**Kick-off: three-jaw pneumatic parallel gripper**

Builders of loading cells for small turned parts need a gripper that holds round work by its outside or its bore and centres it. Many will fit it to running machines, so it must take the plates, fingers and switches they own. Plan for 2,000 a year.

**Work.** The three jaws move radially together, 4 mm each. At 0.5 MPa, 30 mm above the finger seats, each jaw presses with 118 N closing and 130 N opening. Payload is 1.8 kg, with a total grip of twenty times its weight. Duty is 60 cycles a minute, repeating within 0.02 mm, for ten million cycles with service.

**Surroundings.** Filtered, unoiled air at 0.1 to 0.6 MPa comes from a five-port valve. The pressure walls must bear 1 MPa. Use is indoors and dry, at -10 to 60 °C.

**Room.** At most 400 g without fingers, fittings and switches. Finger seats lie no more than 52 mm above the mounting face. With the jaws open, the gripper itself stays inside an 80 mm circle.

**Interfaces**
- Adapter plate: three M5 screws, equally spaced on a 53 mm circle, driven from the front on some machines and from behind on others; a 42 mm spigot 1.5 mm high; two 4 mm dowels opposite each other on the same circle.
- Fingers: a seat 8 h9 wide, two M4 screws 12 mm apart, and a 3 mm key midway between them, 20.5 mm from the axis with the jaws closed.
- Air: two M5 fittings, 8 mm across flats.
- Magnetic position switches: a groove 6.5 mm wide and 4 mm deep behind a 5 mm mouth.

**Means.** We make pneumatic actuators, with our own machining, assembly and leak testing. Suppliers cover castings, forgings, profiles, sheet metal, sintered parts, plastics, rubber, springs, heat treatment, grinding and surface coating.

## Design

### What the grip asks for

Three jaws at 118 N give 354 N, which is twenty times the 17.7 N weight of a 1.8 kg part. The payload therefore follows from the closing force. Those forces are rated at 0.5 MPa, but the gripper may see 0.6 MPa, so a jaw must carry 142 N closing and 156 N opening, 30 mm above its seat. That tall finger tries to tilt the jaw, and the tilt costs friction.

### One piston, so that the part is centred

A small cylinder behind each jaw is possible: 130 N at 0.5 MPa needs an 18.2 mm bore before losses. But nothing would tie the three together, and the part would not be centred. One piston on the axis moves all three jaws.

Bell cranks could turn its motion outward. They need three levers and three pins, and each lever's tip runs on an arc, so it must also slide in its jaw. A cam with three sloping T-slots does the job in one piece: the slot floors push the jaws out and the lips pull them in. Its price is sliding friction.

### Bore and slope are chosen together

I take a 40 mm bore, a 12 mm stem and a slope of 40 degrees to the axis. At 0.5 MPa the piston pushes with 0.5 × 1,257 = 628 N and pulls with 0.5 × 1,144 = 572 N. Without friction a jaw gets 628 / 3 / tan 40° = 250 N opening and 227 N closing. The targets are 52% of these, so about half may be lost.

- A 32 mm bore with the same stem and slope gives 137 N closing before friction. It would have to deliver 86% of that.
- A 50 mm bore has a radius of 25 mm, but the mounting holes already reach in to 23.75 mm.
- A 50 degree slope leaves 160 N closing and needs 74% efficiency.
- A 30 degree slope gives more force but needs 7.6 mm of piston travel instead of 5.2. The cylinder and the cam's pocket each grow by 2.4 mm, which takes nearly all of the 52 mm height.

The piston travels 5.2 mm and moves a jaw 5.2 × tan 40° = 4.36 mm. The wedge's 0.15 mm of play takes 0.2 mm of that at each reversal, which leaves 4.16 mm. A piston travel of 5 mm would leave only 4.0 mm, and tolerances could take that under the 4 mm asked for.

### Stacking a cylinder and a cam in 47 mm

From the mounting face come the spigot recess, retaining ring, cap, piston, dividing wall, cam pocket and a 1 mm cover plate. The rod seal and the stem's bearing need length, so they sit in a 20 mm boss, and the piston has a 5.2 mm deep nest that passes over it. Without the nest the gripper would be 5.2 mm taller and, at 52.2 mm, exceed the 52 mm allowed.

The same faces make the stops. Closed, the back of the cam's head meets the dividing wall. Open, the floor of the nest meets the boss.

### A wedge that can pull

The cam's slots are 8.3 mm wide and 2.6 mm high, under lips 2.5 mm thick. Each jaw ends in a T-head whose 3 mm neck runs in a 4.4 mm throat. The roots on both pieces have a 0.5 mm radius, and the T-head's back edges are chamfered to clear the cam's. That leaves 1.3 mm of flat overlap a side.

Closing with a tall finger loads the upper ends of the lips hardest. I estimate about 620 MPa at the roots at 0.6 MPa, against a pulsating fatigue limit near 870 MPa for the hardened steel; this is still to be tested. Cam and jaws are C45, hardened, and run in lithium grease with MoS2. The cam's stem and the jaws' sliding faces are ground.

### Guiding a jaw under a tall finger

At 156 N the finger puts 156 × 41.8 mm = 6.5 N m on the jaw about the middle of its foot's height. An inverted T takes this: an 8 mm web, which is also the finger's seat, on a foot 16 mm wide and 6.5 mm thick. The body's lips hold the foot over about 15 mm at both ends of travel. Play after coating is about 0.03 mm, and for one direction of grip it is always taken up the same way.

The jaws are milled from flat bar. The 6,000 a year suit a fixture that presents each T-head at its slope.

### A body built round the 53 mm circle

The mounting holes reach out to 29.25 mm radius, so a 62 mm body leaves 1.75 mm outside them. The 9.5 mm screw-head seats would break through the rim, so they run out with parallel walls. For screws from behind, M5 threads lie under the jaws.

The switch grooves run the full length and are all alike, so the body is a slice of extruded 6061-T6, turned, milled and hard anodised. Die casting would form the grooves too, but metal this thick tends to hold pores, and boring the cylinder would open them. The anodised bore needs no liner. Between the cap's seat and the mounting holes 2.75 mm remain: 1 MPa × 21 / 2.75 = 7.6 MPa. The dividing wall is 2 mm thick and bridges the 12.6 mm wide arms of the cam's pocket: 1 × 12.6² / (2 × 2²) = 20 MPa.

The cam and its pocket have three arms instead of being round. The body can then reach inward between them and hold the cover's M3 screws on a 22 mm circle.

### Closing the cylinder

Only 2.75 mm of metal lies between the cap's 42 mm seat and the mounting holes, too little for cap screws. A DIN 472 ring holds the cap. The spigot recess and the cap's seat are one diameter, turned together.

The piston clamps to the stem with one M5 bolt. At 5.1 N m it pulls with about 5.1 / (0.2 × 0.005) = 5,100 N, against 686 N from the air. Its hole would join the two chambers, so the head carries an O-ring. That makes it a turned part.

### Air, switches and bought parts

Both hoses join the fixed body on the side away from the switches. The ports sit at heights 9 and 26 mm, on 10 mm spot faces that clear the fittings. The lower one opens into a relief wider than the piston seal, which therefore never rubs over a port edge. A rubber magnet ring in the piston works the switches. Seals, magnet, retaining ring, M3 screws, label and the check valves for the hoses are bought.

### Getting the cam among the jaws

The rod seal goes in first, then the greased jaws, left standing 8.2 mm out. The cam comes down from the front, and each jaw is pushed in until its shoulder meets an arm. Pressing the cam home draws all three in. The cover follows, then piston, bolt, cap and ring from the rear. For service, ring, cap, bolt and cover come out and the cam lifts off for fresh grease.

### Check against the brief

- Jaw travel: to be tested. The nominal sizes give 5.2 × tan 40° - 0.2 = 4.16 mm, which leaves 0.16 mm for tolerances.
- Jaw forces: to be tested. I estimate 122 N closing and 132 N opening at a friction of 0.12.
- Payload and twentyfold grip: to be tested with the forces.
- 60 cycles a minute: to be tested. At an assumed 50 mm/s a stroke takes 0.1 s.
- Repeatability: not shown. Once coated, the stem's hole leaves about 0.03 mm of play, which can shift the part's centre by more than 0.02 mm. The stem needs a closer fit.
- Ten million cycles and the temperature range: to be tested.
- Moving at 0.1 MPa: to be tested. The piston then pulls with 114 N, against an estimated 61 N of seal drag.
- Unoiled air: bore and seals are greased at assembly; whether that lasts between services is to be tested.
- 1 MPa: met by calculation. The cap's thin centre sees 1.24 × 1 × 21² / 2.3² = 103 MPa and the ring's 2 mm shoulder 1,385 / (π × 44.5 × 2) = 5 MPa; 6061-T6 yields near 240 MPa.
- Mass: met, 351 g of 400 g, without the check valves.
- Seat height: met, 47.0 mm of 52 mm.
- Circle with jaws open: met, 72.4 mm of 80 mm over the jaws' corners.
- Plate: screws and spigot met, with M5 holes and threads on 53 mm and a 42 mm recess 2 mm deep. One 4 mm dowel sits 20° from a screw and the other opposite it; the brief gives no angle, so the buyer must confirm it.
- Fingers, fittings and switches: met. The seat is 8 h9 with M4 at 12 mm and a 3 mm slot at 20.5 mm; 10 mm spot faces take the fittings' 9.2 mm corners; grooves are 6.5 × 4 mm behind 5 mm.

On its own the gripper lets go when the air does; there is no spring, and a falling part can hurt someone. Each gripper therefore comes with two pilot-operated check valves, one for each hose, to be fitted close to it; they aren't in the model yet. Each valve is opened by the pressure in the other hose and has a button that vents the trapped air. The instructions must say to shut off the air, support the part and press both buttons before anyone reaches in or takes the gripper apart, as trapped air would throw out the cap once its ring is off. Before release we must test how long the seals then hold a 1.8 kg part and that the jaws still move at 0.1 MPa.

These weak spots stay open:
- The slides are unsealed, which suits only dry, clean places. We must ask the buyer whether chips reach them; if so, the jaws need wipers.
- The forces depend on grease, and a dry wedge can jam, so the life test must set the greasing interval.
- Only the cam keeps the jaws from sliding out, so its lips must pass their test before release.
- The stem's main bearing is 3.45 mm long when closed, and one blocked jaw loads it sideways; the pressure there must be worked out.
- Fully open, only about 2 mm of height of each jaw's push face is still in its slot, so the life test must include gripping in bores with the jaws almost fully open.

design.py (build123d, millimetres) builds the pieces and their assembly, and ends with product, the parts list, where each made piece names the folder of its shop programs. Its other words: bodies: what moves as one, the first standing still; joins: how the copies of a body hold; joints: a tree, each at 0 in the pose drawn; flexible: thin and springy; stops: copies that meet at the end of a range; loops: pins that close a linkage; order: each copy with the way it comes from, and how far; show: about six seconds of the product at work; stands: false if it is held, hung or bolted down; mounted: what a wall, door or bench holds; along: threaded on before the wire is fixed; carries: the load of its use; yearly: how many are made in a year; spec: the ratings, loads, sizes and flows of such a product; aside: pushed off its place meanwhile; drives: what moves each axis; tools: tool points with their payload.

FILE: design.py
"""Three-jaw pneumatic wedge gripper, 40 mm bore, standing on its mounting face with the jaws closed."""
import math

from build123d import *


# Body
BODY_D, BODY_H = 62, 44
BEVEL_H, BEVEL_ANGLE = 1.5, 30
EDGE, LEAD_IN = 0.3, 0.5  # broken edges, lead-in chamfers
COAT_ROOM = 0.03  # what the hard anodising takes from a slot or a bore
JAW_COUNT, FIRST_JAW = 3, 90
PITCH_ANGLE = 360 // JAW_COUNT
JAW_ANGLES = [FIRST_JAW + PITCH_ANGLE * k for k in range(JAW_COUNT)]
MOUNT_ANGLES = [a - PITCH_ANGLE // 2 for a in JAW_ANGLES]

# Threads: major diameter, pitch
M3, M4, M5 = (3, 0.5), (4, 0.7), (5, 0.8)
DRILL_POINT = 118
MOUTH = 0.4  # a tapped hole's countersink is so much wider than its thread

# Mounting: ISO 4762 M5 screws from the front, or M5 screws from the rear
MOUNT_PCD, MOUNT_HOLE = 53, 5.5
SEAT_W, SEAT_DEPTH = 9.5, 9
REAR_THREAD, REAR_DRILL = 7.5, 10  # tapped holes under the jaws
DOWEL_D, DOWEL_DEPTH, DOWEL_SLOT, DOWEL_ANGLE = 4, 4, 5, 70  # H9 hole and slot for ISO 2338 pins

# Grooves for the magnetic switches, each side of the two mounting holes away from the ports
SWITCH_OFFSET, SWITCH_MOUTH, SWITCH_W, SWITCH_FLOOR, SWITCH_LIP = 20, 5, 6.5, 24, 28
SWITCH_ANGLES = [a + side * SWITCH_OFFSET for a in MOUNT_ANGLES[:2] for side in (-1, 1)]

# M5 x 0.8 air ports: angle, height
PORTS = {"open": (287, 9), "close": (247, 26)}
SPOT_D, SPOT_DEPTH = 10, 1  # seats the gasket of a miniature M5 fitting, 8 across flats at most
SPOT_WALL = 0.5  # under the chamfer of its rim
PORT_THREAD, PORT_DRILL, PASSAGE_D = 5, 7, 1.5

# Cylinder
BORE_D, BORE_FLOOR, WALL = 40, 28.5, 2
RELIEF_D, RELIEF_Z = 41.3, 10  # the lower port opens into this relief, which is wider than the seal on its piston
BORE_LEAD_L = 1.2  # from the relief to the sealing bore
RECESS_D, RECESS_DEPTH, STEP_Z = 42, 2, 7.8  # H9 centring recess, which runs on as the cap's seat
BOSS_D, BOSS_H = 20, 6  # holds the rod seal and, ahead of it, the stem's bearing
WELL_D = 39.8  # milled round the boss, just clear of the bored wall
ROD_D, ROD_PLAY = 12, 0.06
ROD_GROOVE_D, ROD_GROOVE_W, ROD_GROOVE_LAND = 16, 2.65, 1
BOSS_Z, POCKET_Z = BORE_FLOOR - BOSS_H, BORE_FLOOR + WALL

# Retaining ring DIN 472 42 x 1.75 and its groove
RING_T, RING_B, RING_LUG, RING_HOLE, RING_GAP = 1.75, 4.1, 5.9, 2.5, 7.1
RING_GROOVE_D, RING_GROOVE_W = 44.5, 1.85
RING_LEAD, RING_LEAD_L = 0.35, 0.6  # on the groove's unloaded edge, which the cap's O-ring must pass

# Cap with O-ring 39 x 1.5
CAP_D, CAP_H, CAP_POCKET_D, CAP_POCKET_DEPTH = RECESS_D - 0.1, 3.8, 11, 1.5
CAP_LEAD, CAP_LEAD_L = 0.15, 0.4  # slim, so that the inner face still meets its step
CAP_ORING, CAP_GROOVE_D, CAP_GROOVE_W = (39, 1.5), 39.6, 2
CAP_Z = RECESS_DEPTH + RING_T

# Piston, heights from its rear face
STROKE = 5.2
PISTON_D, PISTON_RIM_D, PISTON_H = BORE_D - 0.1, 39, 14.5
HUB_D, HUB_H = 22, 2.5
SEAL_Z, SEAL_GROOVE_D, SEAL_GROOVE_W = 3.5, 32, 3.15
MAGNET_Z, MAGNET_ID, MAGNET_H, MAGNET_PLAY, MAGNET_SLIT = 9.5, 28, 4, 0.1, 0.5
NEST_D, NEST_DEPTH, PILOT_DEPTH = BOSS_D + 1, 5.2, 1.3
HEAD_BORE_D, HEAD_BORE_DEPTH, BOLT_HOLE = 9, 4, 5.3
PISTON_Z = BOSS_Z - STROKE - (PISTON_H - NEST_DEPTH)

# Piston seal and rod seal
# They and the O-rings are drawn unsqueezed, and reach into the faces that they press
SEAL_W, SEAL_SQUEEZE = 2.6, 0.3
CUP_H, CUP_SQUEEZE = 2.3, 0.2

# Piston bolt M5 with a socket for a 4 mm key; the O-ring 7 x 1 in its head keeps the two chambers apart
BOLT_L, BOLT_HEAD_D, BOLT_HEAD_H = 12, HEAD_BORE_D - 0.15, 5
BOLT_PLAIN, BOLT_TIP = 3, 0.6  # shank without thread, chamfer at its end
BOLT_ORING, BOLT_GROOVE_D, BOLT_GROOVE_W, BOLT_GROOVE_Z = (7, 1), 7.4, 1.3, 1.2
KEY_AF, KEY_PLAY, KEY_DEPTH, KEY_DRILL = 4, 0.05, 2.5, 3

# Cam, heights from the back of its head
CAM_D, CAM_H, ARM_W, ARM_ROOT_R, ARM_TIP_R = 28, 7, 12, 3.2, 2
STEM_D, STEM_L = ROD_D - ROD_PLAY, POCKET_Z - (PISTON_Z + PISTON_H - NEST_DEPTH - PILOT_DEPTH)
STEM_RELIEF_D, STEM_RELIEF_W, STEM_THREAD, STEM_DRILL = 11.4, 0.9, 9.5, 12
POCKET_R, POCKET_W, POCKET_CORNER = CAM_D / 2 + 0.8, ARM_W + 0.6, 3.2

# Wedge, levels square to its slope from the centre of the cam's back
WEDGE_ANGLE = 40
WEDGE_FLOOR, TEE_H, LIP_H = 6.8, 2.6, 2.5
TEE_W, THROAT_W, NECK_W = 8.3, 4.4, 3
HOOK_R = 0.5  # roots of the cam's lips and of the T-head; the T-head's back edges are chamfered as much
WEDGE_PLAY, SHOULDER_GAP = 0.15, 0.2
FLARE_L, FLARE_ANGLE = 3, 10  # slot and throat widen toward the cam's back, where the jaw enters
WEDGE_LIP, WEDGE_TOP = WEDGE_FLOOR + TEE_H, WEDGE_FLOOR + TEE_H + LIP_H
TEE_FACE, TEE_BACK, SHOULDER = WEDGE_FLOOR + WEDGE_PLAY / 2, WEDGE_LIP - WEDGE_PLAY / 2, WEDGE_TOP + SHOULDER_GAP
WEDGE_RATIO = math.tan(math.radians(WEDGE_ANGLE))
CAM_RIM_H = (WEDGE_TOP / math.cos(math.radians(WEDGE_ANGLE)) - CAM_D / 2) / WEDGE_RATIO
JAW_STROKE = STROKE * WEDGE_RATIO

# Jaw: radii as closed, heights from its sole
SOLE_Z, JAW_H, JAW_END, PAD_L = 32, 15, BODY_D / 2, 21
WEB_W, FOOT_W, FOOT_H, ROOT_R = 8, 16, 6.5, 0.5
SLIDE_PLAY, FOOT_SIDE_GAP = 0.03, 0.15
JAW_W, FOOT_TOP = WEB_W - SLIDE_PLAY, FOOT_H - SLIDE_PLAY  # the finger's seat is 8 h9
FINGER_PITCH, FINGER_THREAD, FINGER_DRILL = 12, 8, 10  # two M4 screws hold a finger
CROSS_W, CROSS_DEPTH = 3, 2  # H9 slot for the finger's tongue
NOSE_R, NOSE_H = 3, 10.6  # under the centre plate
NOSE_LEAD = 0.8  # leads the web into the body and the T-head into the cam
FLANGE_LEAD = 0.5  # leads the flanges under the body's lips
FLANGE_RUN_OUT, FLANGE_CLEAR = 2.5, 0.1  # that cut's round end, and its gap to the web
PAD_START, PAD_MID = JAW_END - PAD_L, JAW_END - PAD_L / 2
FINGER_HOLES = [PAD_MID + side * FINGER_PITCH / 2 for side in (-1, 1)]

# Jaw slots in the body
SLOT_W, SLOT_Z = WEB_W + COAT_ROOM, POCKET_Z  # the channel under the jaw holds grease and vents the cam's pocket
SLOT_LEAD = 0.4  # lead-in of the flanks at the rim
TSLOT_W, TSLOT_H = FOOT_W + 2 * FOOT_SIDE_GAP, FOOT_H + COAT_ROOM
LIP_CHAMFER = ROOT_R + 0.1  # clears the root of the jaw's web
TSLOT_END = PAD_START  # centre of its round inner end

# Centre plate in its H8 recess, with ISO 7046 M3 screws
PLATE_SEAT_D, PLATE_T, PLATE_GAP = 31, 1, 0.2
NOTCH_GAP, NOTCH_END_GAP, NOTCH_CORNER = 0.3, 0.4, 0.3
NOTCH_W = WEB_W + 2 * NOTCH_GAP
SCREW_PCD, SCREW_THREAD, SCREW_DRILL = 22, 8, 9.5
PLATE_HOLE, PLATE_SINK, SCREW_CLEAR = 4.7, 6, 4.4
SCREW_L, SCREW_HEAD_D, SCREW_HEAD_H = 8, 5.5, 1.65
SCREW_CROSS, SCREW_CROSS_W, SCREW_CROSS_DEPTH = 3.2, 0.7, 1.8
SCREW_TURNS = (15, 55, 55)
PLATE_Z = BODY_H - PLATE_T
SCREW_Z = BODY_H + SCREW_HEAD_H - (PLATE_SINK - M3[0]) / 2  # the top of a seated head

# The body's round fits as cut, so that they have their size once anodised
CUT_BORE_D, CUT_RECESS_D, CUT_DOWEL_D, CUT_SEAT_D = (d + COAT_ROOM for d in (BORE_D, RECESS_D, DOWEL_D, PLATE_SEAT_D))

# Blank type label
LABEL_L, LABEL_H, LABEL_T, LABEL_ANGLE, LABEL_Z = 36, 9, 0.1, 293, 24.5

# Ratings: air in N/mm2 (for the forces, in use at most, and what the walls must bear), a jaw's forces in N and its stroke
AIR_RATED, AIR_MOST, AIR_PROOF = 0.5, 0.6, 1
GRIP_CLOSE, GRIP_OPEN, GRIP_STROKE = 118, 130, 4
PAYLOAD_KG = 1.8  # a twentieth of the three jaws' grip
PUSH_AREA = math.pi / 4 * BORE_D**2
PULL_AREA = PUSH_AREA - math.pi / 4 * ROD_D**2

UP = (Align.CENTER, Align.CENTER, Align.MIN)
DOWN = (Align.CENTER, Align.CENTER, Align.MAX)
OUTWARD = (Align.MIN, Align.CENTER)


def polar(radius, angle, z=0):
    return (radius * math.cos(math.radians(angle)), radius * math.sin(math.radians(angle)), z)


def turned_to(angles, z=0):
    """Places on the axis whose x points outward at each angle."""
    return [Location((0, 0, z), (0, 0, a)) for a in angles]


def point_length(d):
    return d / 2 / math.tan(math.radians(DRILL_POINT / 2))


def tap_drill(thread):
    return thread[0] - thread[1]


def wedge_plane(z=0):
    """Its z is square to the wedge and its x runs down the slope; z is the height of the cam's back."""
    a = math.radians(WEDGE_ANGLE)
    return Plane((0, 0, z), x_dir=(math.sin(a), 0, -math.cos(a)), z_dir=(math.cos(a), 0, math.sin(a)))


def wedge_radius(level, z):
    """Where a level of the wedge lies, z above the cam's back."""
    return level / math.cos(math.radians(WEDGE_ANGLE)) - z * WEDGE_RATIO


def wedge_run(level, z):
    """How far down the slope a level of the wedge is z above the cam's back."""
    return level * WEDGE_RATIO - z / math.cos(math.radians(WEDGE_ANGLE))


def flared_flank(width, top, end):
    """One flank of a cam's slot from top to end, down the slope."""
    start = wedge_run(WEDGE_LIP, 0) - FLARE_L
    return [(top, width / 2), (start, width / 2), (end, width / 2 + (end - start) * math.tan(math.radians(FLARE_ANGLE)))]


def mouth_flank(width, length):
    """The lead-in on one flank of a jaw's slot, from inside the rim outward."""
    start = math.sqrt(BODY_D**2 - width**2) / 2 - SLOT_LEAD
    return [(start, width / 2), (start + length, width / 2 + length)]


def both_flanks(flank):
    return [*[(x, -y) for x, y in flank], *reversed(flank)]


def flange_lead():
    """On a jaw's shoulder: the inner end of the cut that blunts a flange's tip, and the cut's depth."""
    tip = wedge_run(SHOULDER, SOLE_Z + FOOT_TOP - POCKET_Z)
    return (tip + FLANGE_LEAD - FLANGE_RUN_OUT / 2, JAW_W / 2 + FLANGE_CLEAR + FLANGE_RUN_OUT / 2), FLANGE_LEAD / WEDGE_RATIO + FLANGE_CLEAR


def tapped_hole(thread, depth, drilled, mouth=None):
    """A blind tapped hole below z = 0, with its countersink and the drill's point."""
    r, core = thread[0] / 2, tap_drill(thread) / 2
    top = (mouth or thread[0] + MOUTH) / 2
    with BuildPart() as hole:
        with BuildSketch(Plane.XZ):
            Polygon((0, 0), (0, -drilled - point_length(2 * core)), (core, -drilled), (core, -depth), (r, -depth), (r, r - top), (top, 0), align=None)
        revolve(axis=Axis.Z)
    return hole.part


def three_arms(radius, width, root_r, tip_r):
    """The outline of the cam's head and of its pocket, with one arm along x."""
    with BuildSketch() as arms:
        with PolarLocations(0, JAW_COUNT):
            Rectangle(2 * radius, width, align=OUTWARD)
        Circle(radius, mode=Mode.INTERSECT)
        fillet([v for v in arms.vertices() if math.hypot(v.X, v.Y) < width], root_r)
        fillet([v for v in arms.vertices() if math.hypot(v.X, v.Y) > radius - 0.01 and abs(v.Y) > 0.01], tip_r)
    return arms.sketch


def open_slot(centre, width):
    """A slot with a round inner end that runs out through the rim along x."""
    with BuildSketch() as slot:
        with Locations((centre, 0)):
            Circle(width / 2)
            Rectangle(BODY_D / 2, width, align=OUTWARD)
    return slot.sketch


def tee_slot(reach):
    """A cam's T-slot with its floor on z = 0 and its flared mouth toward x, rounded under the lips."""
    with BuildPart() as slot:
        with BuildSketch():
            Polygon(*both_flanks(flared_flank(TEE_W, -reach, reach)), align=None)
        extrude(amount=TEE_H)
        fillet([e for e in slot.edges().group_by(Axis.Z)[-1] if abs(e.center().Y) > THROAT_W / 2], HOOK_R)
        with BuildSketch():
            Polygon(*both_flanks(flared_flank(THROAT_W, -reach, reach)), align=None)
        extrude(amount=2 * (TEE_H + LIP_H))
    return slot.part


def jaw_plan():
    """A jaw from above: tapered toward the nose, with the corners of its outer end broken."""
    with BuildSketch() as plan:
        with Locations((NOSE_R, 0)):
            Rectangle(JAW_END - NOSE_R, FOOT_W, align=OUTWARD)
        chamfer(plan.vertices().group_by(Axis.X)[0], (FOOT_W - JAW_W) / 2 + NOSE_LEAD)
        chamfer(plan.vertices().group_by(Axis.X)[-1], EDGE)
    return plan.sketch


def port_plane(angle, z):
    """On a port's spot face, looking outward."""
    return Plane(polar(BODY_D / 2 - SPOT_DEPTH, angle, z), z_dir=polar(1, angle))


def make_body():
    r, bore, recess, rod = BODY_D / 2, CUT_BORE_D / 2, CUT_RECESS_D / 2, ROD_D / 2
    bevel = BEVEL_H / math.tan(math.radians(BEVEL_ANGLE))
    ring_top, cup_z = RECESS_DEPTH + RING_GROOVE_W, BOSS_Z + ROD_GROOVE_LAND
    with BuildPart() as body:
        # Turned section: rim, plate recess, rod hole and seal groove, boss, bore, port relief, cap seat and ring groove
        with BuildSketch(Plane.XZ):
            Polygon((recess + LEAD_IN, 0), (r - LEAD_IN, 0), (r, LEAD_IN), (r, BODY_H - BEVEL_H), (r - bevel, BODY_H),
                    (CUT_SEAT_D / 2, BODY_H), (CUT_SEAT_D / 2, PLATE_Z), (rod, PLATE_Z),
                    (rod, cup_z + ROD_GROOVE_W), (ROD_GROOVE_D / 2, cup_z + ROD_GROOVE_W), (ROD_GROOVE_D / 2, cup_z), (rod, cup_z),
                    (rod, BOSS_Z + EDGE), (rod + EDGE, BOSS_Z), (BOSS_D / 2, BOSS_Z), (BOSS_D / 2, BORE_FLOOR),
                    (WELL_D / 2, BORE_FLOOR), (WELL_D / 2, BOSS_Z), (bore, BOSS_Z), (bore, RELIEF_Z + BORE_LEAD_L), (RELIEF_D / 2, RELIEF_Z), (RELIEF_D / 2, STEP_Z),
                    (recess, STEP_Z), (recess, ring_top + RING_LEAD_L), (recess + RING_LEAD, ring_top), (RING_GROOVE_D / 2, ring_top),
                    (RING_GROOVE_D / 2, RECESS_DEPTH), (recess, RECESS_DEPTH), (recess, LEAD_IN), align=None)
        revolve(axis=Axis.Z)

        # Switch grooves
        with BuildSketch():
            with Locations(*turned_to(SWITCH_ANGLES)):
                with Locations((SWITCH_FLOOR, 0)):
                    Rectangle(SWITCH_LIP - SWITCH_FLOOR, SWITCH_W, align=OUTWARD)
                    Rectangle(r, SWITCH_MOUTH, align=OUTWARD)
        extrude(amount=BODY_H, mode=Mode.SUBTRACT)

        # Cam pocket, and the lead-in for the stem
        with BuildSketch(Plane.XY.offset(POCKET_Z)):
            add(three_arms(POCKET_R, POCKET_W, POCKET_CORNER, POCKET_CORNER), rotation=FIRST_JAW)
        extrude(amount=BODY_H, mode=Mode.SUBTRACT)
        with Locations((0, 0, POCKET_Z)):
            Cone(rod, rod + EDGE, EDGE, align=DOWN, mode=Mode.SUBTRACT)

        # Jaw slots: the web's slot with the chamfers of its lips, then the foot's
        half, roof = SLOT_W / 2, SOLE_Z + TSLOT_H
        flank = [(half, SLOT_Z), (half, roof - LIP_CHAMFER), (half + 2 * LIP_CHAMFER, roof - LIP_CHAMFER), (half, roof + LIP_CHAMFER),
                 (half, BODY_H - EDGE), (half + 2 * EDGE, BODY_H + EDGE)]
        for angle in JAW_ANGLES:
            with BuildSketch(Plane(polar(TSLOT_END, angle), x_dir=polar(1, angle + 90), z_dir=polar(1, angle))):
                Polygon(*flank, *[(-x, z) for x, z in reversed(flank)], align=None)
            extrude(amount=r, mode=Mode.SUBTRACT)
        with BuildSketch(Plane.XY.offset(SOLE_Z)):
            with Locations(*turned_to(JAW_ANGLES)):
                add(open_slot(TSLOT_END, TSLOT_W))
        extrude(amount=TSLOT_H, mode=Mode.SUBTRACT)

        # Lead-ins at their mouths
        for width, z, height in ((SLOT_W, SLOT_Z, BODY_H), (TSLOT_W, SOLE_Z, TSLOT_H)):
            with BuildSketch(Plane.XY.offset(z)):
                with Locations(*turned_to(JAW_ANGLES)):
                    Polygon(*both_flanks(mouth_flank(width, 4 * SLOT_LEAD)), align=None)
            extrude(amount=height, mode=Mode.SUBTRACT)

        # Screw seats with their chamfers, and the mounting holes
        with BuildSketch(Plane.XY.offset(BODY_H - SEAT_DEPTH)):
            with Locations(*turned_to(MOUNT_ANGLES)):
                add(open_slot(MOUNT_PCD / 2, SEAT_W))
        extrude(amount=SEAT_DEPTH, mode=Mode.SUBTRACT)
        with BuildSketch(Plane.XY.offset(BODY_H)):
            with Locations(*turned_to(MOUNT_ANGLES)):
                add(open_slot(MOUNT_PCD / 2, SEAT_W + 2 * LEAD_IN))
        extrude(amount=-2 * LEAD_IN, taper=45, mode=Mode.SUBTRACT)
        with Locations(*[Plane(polar(MOUNT_PCD / 2, a), z_dir=(0, 0, -1)) for a in MOUNT_ANGLES]):
            CounterSinkHole(MOUNT_HOLE / 2, MOUNT_HOLE / 2 + EDGE, BODY_H, 90)

        # Tapped holes for the centre plate
        with Locations(*[polar(SCREW_PCD / 2, a, PLATE_Z) for a in MOUNT_ANGLES]):
            add(tapped_hole(M3, SCREW_THREAD, SCREW_DRILL, SCREW_CLEAR), mode=Mode.SUBTRACT)

        # Rear face: tapped holes, dowel hole and dowel slot
        with Locations(*[Plane(polar(MOUNT_PCD / 2, a), z_dir=(0, 0, -1)) for a in JAW_ANGLES]):
            add(tapped_hole(M5, REAR_THREAD, REAR_DRILL), mode=Mode.SUBTRACT)
        with BuildSketch():
            with Locations(polar(MOUNT_PCD / 2, DOWEL_ANGLE)):
                Circle(CUT_DOWEL_D / 2)
            with Locations(polar(-MOUNT_PCD / 2, DOWEL_ANGLE)):
                SlotOverall(DOWEL_SLOT + COAT_ROOM, CUT_DOWEL_D, rotation=DOWEL_ANGLE)
        extrude(amount=DOWEL_DEPTH, mode=Mode.SUBTRACT)
        chamfer(body.edges(Select.LAST).group_by(Axis.Z)[0], EDGE)

        # Air ports: spot face with its chamfer, thread and passage
        with Locations(*[port_plane(*port) for port in PORTS.values()]):
            Cylinder(SPOT_D / 2, SPOT_WALL, align=UP, mode=Mode.SUBTRACT)
            with Locations((0, 0, SPOT_WALL)):
                Cone(SPOT_D / 2, SPOT_D / 2 + SPOT_DEPTH, SPOT_DEPTH, align=UP, mode=Mode.SUBTRACT)
            add(tapped_hole(M5, PORT_THREAD, PORT_DRILL), mode=Mode.SUBTRACT)
            Cylinder(PASSAGE_D / 2, r - bore, align=DOWN, mode=Mode.SUBTRACT)
    return body.part


def make_jaw():
    """The sole lies on z = 0, and x is the radius of the closed jaw."""
    wedge = wedge_plane(POCKET_Z - SOLE_Z)
    with BuildPart() as jaw:
        # Inverted T section
        with BuildSketch(Plane.YZ.offset(NOSE_R)) as section:
            Rectangle(FOOT_W, FOOT_TOP, align=(Align.CENTER, Align.MIN))
            chamfer(section.vertices(), EDGE)
            Rectangle(JAW_W, JAW_H, align=(Align.CENTER, Align.MIN))
            fillet([v for v in section.vertices() if abs(v.X) < JAW_W / 2 + ROOT_R and abs(v.Y - FOOT_TOP) < ROOT_R], ROOT_R)
        extrude(amount=JAW_END - NOSE_R)
        chamfer(jaw.edges().group_by(Axis.Z)[0].sort_by(Axis.X)[-1], EDGE)
        extrude(jaw_plan(), amount=JAW_H, mode=Mode.INTERSECT)

        # Step under the centre plate, cross slot, and the edges of the two pads
        with Locations((PAD_START, 0, NOSE_H)):
            Box(PAD_START, FOOT_W, JAW_H, align=(Align.MAX, Align.CENTER, Align.MIN), mode=Mode.SUBTRACT)
        with Locations((PAD_MID, 0, JAW_H)):
            Box(CROSS_W, FOOT_W, CROSS_DEPTH, align=DOWN, mode=Mode.SUBTRACT)
        chamfer(jaw.edges().group_by(Axis.Z)[-1], EDGE)
        with Locations(*[(x, 0, JAW_H) for x in FINGER_HOLES]):
            add(tapped_hole(M4, FINGER_THREAD, FINGER_DRILL), mode=Mode.SUBTRACT)

        # Broken edges of the web's outer end
        with BuildSketch(Plane.XY.offset(FOOT_TOP + ROOT_R)):
            with Locations(*[(JAW_END, side * JAW_W / 2) for side in (-1, 1)]):
                RegularPolygon(EDGE, 4)
        extrude(amount=JAW_H, mode=Mode.SUBTRACT)

        # Sloping T-head: its face, the foot cut back beside it, and a groove with a round root each side for the cam's lips
        with BuildSketch(wedge.offset(TEE_FACE)):
            Rectangle(BODY_D, BODY_D)
        extrude(amount=-TEE_FACE, mode=Mode.SUBTRACT)
        with BuildSketch(Plane(wedge.origin, x_dir=wedge.y_dir, z_dir=wedge.x_dir)) as grooves:
            Polygon((JAW_W / 2, 0), (FOOT_W, 0), (FOOT_W, SHOULDER), (NECK_W / 2, SHOULDER), (NECK_W / 2, TEE_BACK),
                    (JAW_W / 2 - HOOK_R, TEE_BACK), (JAW_W / 2, TEE_BACK - HOOK_R), align=None)
            fillet(grooves.vertices().group_by(Axis.X)[0].sort_by(Axis.Y)[0], HOOK_R)
            mirror(about=Plane.YZ)
        extrude(amount=BODY_D / 2, both=True, mode=Mode.SUBTRACT)

        # Lead-ins on the tips of the flanges
        (x, y), depth = flange_lead()
        with BuildSketch(wedge.offset(SHOULDER)):
            for side in (-1, 1):
                SlotCenterPoint((x, side * FOOT_W / 2), (x, side * y), FLANGE_RUN_OUT)
        extrude(amount=depth, mode=Mode.SUBTRACT)
    return jaw.part


def make_cam():
    """The back of the head lies on z = 0, with the stem below it and one arm along x."""
    r, stem, relief = CAM_D / 2, STEM_D / 2, STEM_RELIEF_D / 2
    with BuildPart() as cam:
        # Head: three arms cut from a cone, with a lead-in for the pocket
        with BuildSketch():
            add(three_arms(r, ARM_W, ARM_ROOT_R, ARM_TIP_R))
        extrude(amount=CAM_H)
        chamfer(cam.edges().group_by(Axis.Z)[0], EDGE)
        with BuildSketch(Plane.XZ):
            Polygon((r + WEDGE_RATIO, CAM_RIM_H - 1), (r + WEDGE_RATIO, CAM_H), (wedge_radius(WEDGE_TOP, CAM_H), CAM_H), align=None)
        revolve(axis=Axis.Z, mode=Mode.SUBTRACT)

        # A sloping T-slot with a flared mouth in each arm
        for place in turned_to(range(0, 360, PITCH_ANGLE)):
            with Locations(place * wedge_plane().offset(WEDGE_FLOOR).location):
                add(tee_slot(r), mode=Mode.SUBTRACT)

        # Stem, with a relief for the grinding wheel and the thread for the piston bolt
        with BuildSketch(Plane.XZ):
            Polygon((0, 0), (0, -STEM_L), (stem - EDGE, -STEM_L), (stem, LEAD_IN - STEM_L), (stem, -STEM_RELIEF_W),
                    (relief, -STEM_RELIEF_W), (relief, 0), align=None)
        revolve(axis=Axis.Z)
        with Locations(Plane((0, 0, -STEM_L), z_dir=(0, 0, -1))):
            add(tapped_hole(M5, STEM_THREAD, STEM_DRILL), mode=Mode.SUBTRACT)
    return cam.part


def make_piston():
    """The rear face lies on z = 0."""
    rim, land, nest, pilot, head, hole = (d / 2 for d in (PISTON_RIM_D, PISTON_D, NEST_D, ROD_D, HEAD_BORE_D, BOLT_HOLE))
    nest_z = PISTON_H - NEST_DEPTH
    with BuildPart() as piston:
        with BuildSketch(Plane.XZ):
            # Hub, rims and bearing land; then the nest for the boss, the stem's pilot and the bolt's hole
            Polygon((head + LEAD_IN, 0), (HUB_D / 2, 0), (HUB_D / 2 + HUB_H, HUB_H), (rim - EDGE, HUB_H), (rim, HUB_H + EDGE),
                    (rim, SEAL_Z + SEAL_GROOVE_W), (land, SEAL_Z + SEAL_GROOVE_W), (land, MAGNET_Z - LEAD_IN), (rim, MAGNET_Z),
                    (rim, PISTON_H - EDGE), (rim - EDGE, PISTON_H),
                    (nest + LEAD_IN, PISTON_H), (nest, PISTON_H - LEAD_IN), (nest, nest_z),
                    (pilot + EDGE, nest_z), (pilot, nest_z - EDGE), (pilot, nest_z - PILOT_DEPTH), (hole, nest_z - PILOT_DEPTH),
                    (hole, HEAD_BORE_DEPTH), (head, HEAD_BORE_DEPTH), (head, 2 * LEAD_IN), align=None)
            # Grooves for the seal and the magnet
            with Locations((SEAL_GROOVE_D / 2, SEAL_Z)):
                Rectangle(land, SEAL_GROOVE_W, align=(Align.MIN, Align.MIN), mode=Mode.SUBTRACT)
            with Locations((MAGNET_ID / 2, MAGNET_Z)):
                Rectangle(land, MAGNET_H, align=(Align.MIN, Align.MIN), mode=Mode.SUBTRACT)
        revolve(axis=Axis.Z)
    return piston.part


def make_piston_bolt():
    """The head stands on z = 0 and the shank points down."""
    r, head = M5[0] / 2, BOLT_HEAD_D / 2
    with BuildPart() as bolt:
        with BuildSketch(Plane.XZ):
            Polygon((0, -BOLT_L), (r - BOLT_TIP, -BOLT_L), (r, BOLT_TIP - BOLT_L), (r, 0),
                    (head - EDGE, 0), (head, EDGE), (head, BOLT_HEAD_H - EDGE), (head - EDGE, BOLT_HEAD_H), (0, BOLT_HEAD_H), align=None)
            with Locations((BOLT_GROOVE_D / 2, BOLT_GROOVE_Z)):
                Rectangle(head, BOLT_GROOVE_W, align=(Align.MIN, Align.MIN), mode=Mode.SUBTRACT)
            # Pilot hole, with room for the broach's chips
            Polygon((0, BOLT_HEAD_H), (0, BOLT_HEAD_H - KEY_DRILL - point_length(KEY_AF)), (KEY_AF / 2, BOLT_HEAD_H - KEY_DRILL),
                    (KEY_AF / 2, BOLT_HEAD_H - MOUTH), (KEY_AF / 2 + MOUTH, BOLT_HEAD_H), align=None, mode=Mode.SUBTRACT)
        revolve(axis=Axis.Z)
        with BuildSketch(Plane.XY.offset(BOLT_HEAD_H)):
            RegularPolygon((KEY_AF + KEY_PLAY) / 2, 6, major_radius=False)
        extrude(amount=-KEY_DEPTH, mode=Mode.SUBTRACT)
    return bolt.part


def make_cap():
    """The outer face lies on z = 0."""
    with BuildPart() as cap:
        Cylinder(CAP_D / 2, CAP_H, align=UP)
        chamfer(cap.edges().sort_by(Axis.Z)[0], EDGE)
        # Lead-in and O-ring groove
        with BuildSketch(Plane.XZ):
            Polygon((CAP_D / 2, CAP_H - CAP_LEAD_L), (CAP_D / 2, CAP_H), (CAP_D / 2 - CAP_LEAD, CAP_H), align=None)
            with Locations((CAP_GROOVE_D / 2, CAP_H / 2)):
                Rectangle(CAP_H, CAP_GROOVE_W, align=OUTWARD)
        revolve(axis=Axis.Z, mode=Mode.SUBTRACT)
        # Room for the bolt's head
        with Locations((0, 0, CAP_H)):
            Cylinder(CAP_POCKET_D / 2, CAP_POCKET_DEPTH, align=DOWN, mode=Mode.SUBTRACT)
    return cap.part


def make_centre_plate():
    """One notch lies along x."""
    with BuildPart() as plate:
        with BuildSketch() as flat:
            Circle(PLATE_SEAT_D / 2 - PLATE_GAP)
            with PolarLocations(PAD_START - NOTCH_END_GAP, JAW_COUNT):
                Rectangle(PAD_L, NOTCH_W, align=OUTWARD, mode=Mode.SUBTRACT)
            fillet([v for v in flat.vertices() if math.hypot(v.X, v.Y) < PLATE_SEAT_D / 2 - PLATE_T], NOTCH_CORNER)
        extrude(amount=PLATE_T)
        with Locations((0, 0, PLATE_T)):
            with PolarLocations(SCREW_PCD / 2, JAW_COUNT, PITCH_ANGLE / 2):
                CounterSinkHole(PLATE_HOLE / 2, PLATE_SINK / 2, PLATE_T, 90)
    return plate.part


def make_plate_screw():
    """ISO 7046 M3, cross recess H1; the top of the head lies on z = 0."""
    r, head = M3[0] / 2, SCREW_HEAD_D / 2
    with BuildPart() as screw:
        with BuildSketch(Plane.XZ):
            Polygon((0, 0), (0, -SCREW_L), (r - EDGE, -SCREW_L), (r, EDGE - SCREW_L), (r, -SCREW_HEAD_H), (head, head - r - SCREW_HEAD_H), (head, 0), align=None)
        revolve(axis=Axis.Z)
        for plane in (Plane.XZ, Plane.YZ):
            with BuildSketch(plane):
                Polygon((-SCREW_CROSS / 2, 0), (-SCREW_CROSS_W / 2, -SCREW_CROSS_DEPTH), (SCREW_CROSS_W / 2, -SCREW_CROSS_DEPTH), (SCREW_CROSS / 2, 0), align=None)
            extrude(amount=SCREW_CROSS_W / 2, both=True, mode=Mode.SUBTRACT)
        Cone(SCREW_CROSS_W / 4, SCREW_CROSS / 4, SCREW_CROSS_DEPTH, align=DOWN, mode=Mode.SUBTRACT)
    return screw.part


def make_retaining_ring():
    """As sprung into its groove, with the gap at -y."""
    outer = RING_GROOVE_D / 2
    reach, across = outer - RING_LUG + RING_HOLE, RING_GAP / 2 + RING_HOLE
    turn = math.asin(across / reach)
    with BuildPart() as ring:
        with BuildSketch() as flat:
            Circle(outer + RING_B)
            with Locations((0, -0.2 * RING_B)):
                Circle(outer - 0.8 * RING_B, mode=Mode.SUBTRACT)  # it thins toward the lugs
            with Locations(Location((0, 0, 0), (0, 0, math.degrees(turn)))):
                with Locations((-RING_GAP / 4, -outer)):
                    Rectangle(2 * RING_HOLE + RING_GAP / 2, 2 * RING_LUG)
            mirror(about=Plane.YZ)
            Circle(outer, mode=Mode.INTERSECT)
            Rectangle(RING_GAP, 2 * outer, align=(Align.CENTER, Align.MAX), mode=Mode.SUBTRACT)
            fillet(flat.vertices(), 0.2 * RING_B)
            with Locations(*[(side * across, -reach * math.cos(turn)) for side in (-1, 1)]):
                Circle(RING_HOLE / 2, mode=Mode.SUBTRACT)  # for the pliers
        extrude(amount=RING_T)
    return ring.part


def make_magnet():
    """Slit, so that it opens over the piston's rim."""
    with BuildPart() as magnet:
        with BuildSketch():
            Circle(PISTON_RIM_D / 2)
            Circle(MAGNET_ID / 2, mode=Mode.SUBTRACT)
            Rectangle(PISTON_RIM_D, MAGNET_SLIT, align=OUTWARD, mode=Mode.SUBTRACT)
        extrude(amount=MAGNET_H - MAGNET_PLAY)
    return magnet.part


def make_piston_seal():
    """Two lobes, one on the groove's floor and one on the bore; the middle plane is z = 0."""
    with BuildPart() as seal:
        with BuildSketch(Plane.XZ):
            with Locations((SEAL_GROOVE_D / 2 - SEAL_SQUEEZE + SEAL_W / 2, 0), (BORE_D / 2 + SEAL_SQUEEZE - SEAL_W / 2, 0)):
                Circle(SEAL_W / 2)
        revolve(axis=Axis.Z)
    return seal.part


def make_rod_seal():
    """A U-cup: the heel lies on z = 0 and the lips open upward."""
    inner, outer = STEM_D / 2, ROD_GROOVE_D / 2
    middle, lip = (inner + outer) / 2, (outer - inner) / 4
    half = [(outer, 0), (outer, 0.4 * CUP_H), (outer + CUP_SQUEEZE, 0.85 * CUP_H), (outer, CUP_H), (middle + lip, CUP_H)]
    with BuildPart() as seal:
        with BuildSketch(Plane.XZ):
            Polygon(*half, (middle, CUP_H / 2), *[(2 * middle - x, z) for x, z in reversed(half)], align=None)
        revolve(axis=Axis.Z)
    return seal.part


def make_o_ring(bore, cord):
    with BuildPart() as ring:
        Torus((bore + cord) / 2, cord / 2)
    return ring.part


def make_label():
    """Wrapped round the body, with its middle on x."""
    span = math.degrees(LABEL_L / (BODY_D / 2))
    with BuildPart() as label:
        with BuildSketch(Plane.XZ.rotated((0, 0, -span / 2))):
            with Locations((BODY_D / 2, 0)):
                Rectangle(LABEL_T, LABEL_H, align=OUTWARD)
        revolve(axis=Axis.Z, revolution_arc=span)
    return label.part


if __name__ == "__main__":
    jaw, screw = make_jaw(), make_plate_screw()
    bolt_z, flip = PISTON_Z + HEAD_BORE_DEPTH, (180, 0, 0)
    assembly = Compound(children=[
        Location((0, 0, 0)) * make_body(),  # Body-1
        *[place * jaw for place in turned_to(JAW_ANGLES, SOLE_Z + SLIDE_PLAY)],  # Jaw
        Location((0, 0, POCKET_Z), (0, 0, FIRST_JAW)) * make_cam(),  # Cam-1
        Location((0, 0, PISTON_Z)) * make_piston(),  # Piston-1
        Location((0, 0, bolt_z), flip) * make_piston_bolt(),  # Piston bolt-1
        Location((0, 0, PISTON_Z + MAGNET_Z)) * make_magnet(),  # Magnet ring-1
        Location((0, 0, PISTON_Z + SEAL_Z + SEAL_GROOVE_W / 2)) * make_piston_seal(),  # Piston seal-1
        Location((0, 0, bolt_z - BOLT_GROOVE_Z - BOLT_GROOVE_W / 2)) * make_o_ring(*BOLT_ORING),  # Bolt O-ring-1
        Location((0, 0, BOSS_Z + ROD_GROOVE_LAND + ROD_GROOVE_W), flip) * make_rod_seal(),  # Rod seal-1
        Location((0, 0, CAP_Z)) * make_cap(),  # Cap-1
        Location((0, 0, CAP_Z + CAP_H / 2)) * make_o_ring(*CAP_ORING),  # Cap O-ring-1
        Location((0, 0, RECESS_DEPTH)) * make_retaining_ring(),  # Retaining ring-1
        Location((0, 0, PLATE_Z), (0, 0, FIRST_JAW)) * make_centre_plate(),  # Centre plate-1
        *[Location(polar(SCREW_PCD / 2, a, SCREW_Z), (0, 0, turn)) * screw for a, turn in zip(MOUNT_ANGLES, SCREW_TURNS)],  # Plate screw
        Location((0, 0, LABEL_Z), (0, 0, LABEL_ANGLE)) * make_label(),  # Label-1
    ])

JAWS = list(enumerate(JAW_ANGLES, 1))
TEE_Z = SOLE_Z + FOOT_H / 2  # the middle of a T-head's working face
TEE_R = wedge_radius(WEDGE_FLOOR + TEE_H / 2, TEE_Z - POCKET_Z)
# For coupling, a jaw stands out so far that its shoulder meets the tip of the cam's arm; its nose then lies under the slot's mouth
JAW_OUT = math.sqrt(CAM_D**2 - THROAT_W**2) / 2 - wedge_radius(SHOULDER, SOLE_Z + NOSE_H - POCKET_Z)
CATCH_LIFT = JAW_OUT / WEDGE_RATIO  # the cam's height over its seat once its lips have the T-heads

product = {
    "name": "Three-jaw pneumatic parallel gripper, 40 mm bore",
    "yearly": 2000,
    "pieces": {
        "Body": {"folder": "body", "material": "aluminium 6061-T6", "finish": "natural anodised aluminium",
                 "threads": [{"male": False, "d": M3[0], "pitch": M3[1], "from": polar(SCREW_PCD / 2, a, PLATE_Z), "to": polar(SCREW_PCD / 2, a, PLATE_Z - SCREW_THREAD)} for a in MOUNT_ANGLES]},
        "Jaw": {"folder": "jaw", "material": "steel C45", "finish": "blackened steel"},
        "Cam": {"folder": "cam", "material": "steel C45", "finish": "blackened steel",
                "threads": [{"male": False, "d": M5[0], "pitch": M5[1], "from": [0, 0, -STEM_L], "to": [0, 0, STEM_THREAD - STEM_L]}]},
        "Piston": {"folder": "piston", "material": "aluminium 6061-T6", "finish": "natural anodised aluminium"},
        "Piston bolt": {"folder": "piston_bolt", "material": "stainless steel 420", "finish": "stainless steel",
                        "threads": [{"male": True, "d": M5[0], "pitch": M5[1], "from": [0, 0, -BOLT_PLAIN], "to": [0, 0, -BOLT_L]}]},
        "Cap": {"folder": "cap", "material": "aluminium 6061-T6", "finish": "natural anodised aluminium"},
        "Centre plate": {"folder": "centre_plate", "material": "stainless steel 304", "finish": "stainless steel"},
        "Plate screw": {"bought": "countersunk cross-recessed screw ISO 7046 M3 x 8, A2", "material": "stainless steel 304", "finish": "stainless steel", "grams": 0.5,
                        "threads": [{"male": True, "d": M3[0], "pitch": M3[1], "from": [0, 0, -SCREW_HEAD_H], "to": [0, 0, -SCREW_L]}]},
        "Retaining ring": {"bought": "bore circlip DIN 472 42 x 1.75, groove 44.5 x 1.85", "material": "spring steel", "finish": "nickel", "grams": 5.4, "flexible": True},
        "Magnet ring": {"bought": "flexible rubber magnet ring 39 x 28 x 3.9 for 40 mm air cylinders", "material": "magnetic rubber", "finish": "dark brown rubber", "grams": 8},
        "Piston seal": {"bought": "double-acting pneumatic piston seal 40 x 32 x 2.6, NBR 70, 10 bar", "material": "rubber NBR", "finish": "black rubber", "grams": 1.3},
        "Rod seal": {"bought": "pneumatic U-cup rod seal 12 x 16 x 2.3, NBR 70, 10 bar", "material": "rubber NBR", "finish": "black rubber", "grams": 0.2},
        "Cap O-ring": {"bought": "ORING 39x1.5", "material": "rubber NBR"},
        "Bolt O-ring": {"bought": "ORING 7x1", "material": "rubber NBR"},
        "Label": {"bought": "self-adhesive polyester label 36 x 9", "material": "PET", "finish": "#eef0f5 plastic", "grams": 0.05},
    },
    "bodies": {
        "body": ["Body-1"],
        "piston": ["Piston-1", "Cam-1", "Piston bolt-1", "Bolt O-ring-1", "Piston seal-1", "Magnet ring-1"],
        **{f"jaw {k}": [f"Jaw-{k}"] for k, _ in JAWS},
    },
    # The bolt (5.1 N m) and the plate's screws (0.6 N m) hold by their threads; their glue is a thread locker that a key undoes
    "joins": [["Label-1", "Body-1", "glue"], ["Piston bolt-1", "Cam-1", "glue"], *[[f"Plate screw-{k}", "Body-1", "glue"] for k, _ in JAWS]],
    "joints": [
        {"name": "piston", "type": "slide", "on": "body", "moves": "piston", "at": [0, 0, BORE_FLOOR], "axis": [0, 0, 1], "range": [0, STROKE]},
        *[{"name": f"jaw {k}", "type": "slide", "on": "body", "moves": f"jaw {k}", "at": polar(PAD_MID, a, TEE_Z), "axis": polar(1, a), "range": [0, JAW_STROKE]} for k, a in JAWS],
    ],
    "stops": [
        {"joint": "piston", "at": 0, "between": ["Cam-1", "Body-1"]},
        {"joint": "piston", "at": STROKE, "between": ["Piston-1", "Body-1"]},
    ],
    # Each jaw's T-head runs in a sloping slot of the cam.
    # Its play there costs 0.2 at each reversal, so air moves a jaw 4.16 of the 4.36 listed
    "loops": [{"between": ["piston", f"jaw {k}"], "type": "slot", "at": polar(TEE_R, a, TEE_Z), "axis": polar(1, a + 90), "along": polar(-WEDGE_RATIO, a, 1)} for k, a in JAWS],
    # Supply: filtered air at 1 to 6 bar from a five-port valve outside, which also does the stopping.
    # A check valve in each hose, packed with the gripper and not drawn, keeps the grip when the supply fails.
    # The lower port feeds the room behind the piston and opens the jaws; the upper port closes them.
    # There are no electrics: the piston's magnet works optional switches in the body's grooves.
    # The forces are those of closing; opening gives a tenth more. The speed is an estimate, which flow controls outside set
    "drives": [{"joint": "piston", "by": ["Body-1", "Piston-1"], "rated": round(AIR_RATED * PULL_AREA), "peak": round(AIR_MOST * PULL_AREA), "speed": 50, "brake": False}],
    "tools": [{"on": "Jaw-1", "at": polar(PAD_MID, FIRST_JAW, SOLE_Z + JAW_H), "payload_kg": PAYLOAD_KG}],
    # Lubrication: greased at assembly, so the air needs no oil; wedge and slides are greased again at each service.
    # Wedge and slides: lithium grease NLGI 2 with MoS2, 1.5 g. The rated grip needs their friction at 0.12 or less; never run them dry.
    # Cylinder and seals: lithium grease NLGI 2 for pneumatics, without solids and safe for NBR, 0.7 g.
    "order": [
        {"put": ["Body-1"]},
        # Grease the bore, the rod hole and the rod seal, and fill its groove
        {"put": ["Rod seal-1"], "from": [0, 0, -1], "travel": 30},
        # Grease the body's T-slots and channels, and each jaw's foot, web and T-head; leave the jaws standing out by JAW_OUT
        *[{"put": [f"Jaw-{k}"], "from": polar(1, a), "travel": 32} for k, a in JAWS],
        # Grease the stem and fill the cam's slots. One arm holds the cam with its stem in the rod hole and its back 0.7 under
        # the tops of the noses; the other pushes each jaw in until it stops on the cam. The cam goes down to CATCH_LIFT, where
        # it has all three; "aside" is where body and jaws then stand, seen from the cam. Pressed home, with about 10 N inward
        # on a jaw that lags, it draws them in, so each piece runs in a straight line from there to its place
        {"put": ["Cam-1"], "from": [0, 0, 1], "travel": 22,
         "aside": {"Body-1": [0, 0, -CATCH_LIFT], "Rod seal-1": [0, 0, -CATCH_LIFT], **{f"Jaw-{k}": polar(JAW_OUT, a, -CATCH_LIFT) for k, a in JAWS}}},
        {"put": ["Centre plate-1"], "from": [0, 0, 1], "travel": 10},
        {"put": [f"Plate screw-{k}" for k, _ in JAWS], "from": [0, 0, 1], "travel": 14},
        # Grease the piston's land, its seal and both O-rings; the threads stay clean for the locker
        {"group": "piston", "steps": [
            {"put": ["Piston-1"]},
            {"put": ["Magnet ring-1"], "from": [0, 0, 1], "travel": 10},
            {"put": ["Piston seal-1"], "from": [0, 0, -1], "travel": 10}]},
        {"put": ["@piston"], "from": [0, 0, -1], "travel": 25},
        {"group": "bolt", "steps": [{"put": ["Piston bolt-1"]}, {"put": ["Bolt O-ring-1"], "from": [0, 0, -1], "travel": 6}]},
        {"put": ["@bolt"], "from": [0, 0, -1], "travel": 28},
        {"group": "cap", "steps": [{"put": ["Cap-1"]}, {"put": ["Cap O-ring-1"], "from": [0, 0, 1], "travel": 6}]},
        {"put": ["@cap"], "from": [0, 0, -1], "travel": 12},
        {"put": ["Retaining ring-1"], "from": [0, 0, -1], "travel": 8},
        {"put": ["Label-1"], "from": polar(1, LABEL_ANGLE), "travel": 10},
    ],
    "show": [{"move": {"piston": end}, "seconds": seconds} for seconds in (1.5, 0.5, 0.5, 0.5) for end in (STROKE, 0)],
    "stands": False,  # in use the body is bolted to the arm's adapter
    "mounted": ["Body-1"],
    "carries": [
        *[{"on": [f"Jaw-{k}"], "newtons": grip * AIR_MOST / AIR_RATED, "way": polar(way, a)} for k, a in JAWS for grip, way in ((GRIP_CLOSE, 1), (GRIP_OPEN, -1))],
        {"on": [f"Jaw-{k}" for k, _ in JAWS], "newtons": round(9.81 * PAYLOAD_KG), "way": [0, 0, 1]},
    ],
    "spec": {
        "size": [BODY_D, BODY_D, SOLE_Z + JAW_H],
        "grams": 351,
        "mates": [["Body-1", f"PCD {MOUNT_PCD}"], ["Body-1", "M5"], ["Jaw-1", "M4"]],
        # Each jaw gets a third of the piston's force
        "work": [{"drive": "piston", "by": "fluid", "out": f"jaw {k}", "travel": GRIP_STROKE, "newtons": GRIP_OPEN, "rated": round(AIR_RATED * PUSH_AREA / JAW_COUNT)} for k, _ in JAWS],
        "loads": [{"in": "Body-1", "bar": 10 * AIR_PROOF}],
        "flows": [{"of": "air", "bar": 10 * AIR_MOST, "in": polar(BODY_D / 2 - 2 * SPOT_DEPTH, *PORTS[port]), "out": end, "bore": PASSAGE_D}
                  for port, end in (("open", [0, 0, CAP_Z + CAP_H - 1]), ("close", [0, (BOSS_D + BORE_D) / 4, BORE_FLOOR - BOSS_H / 2]))],
    },
}
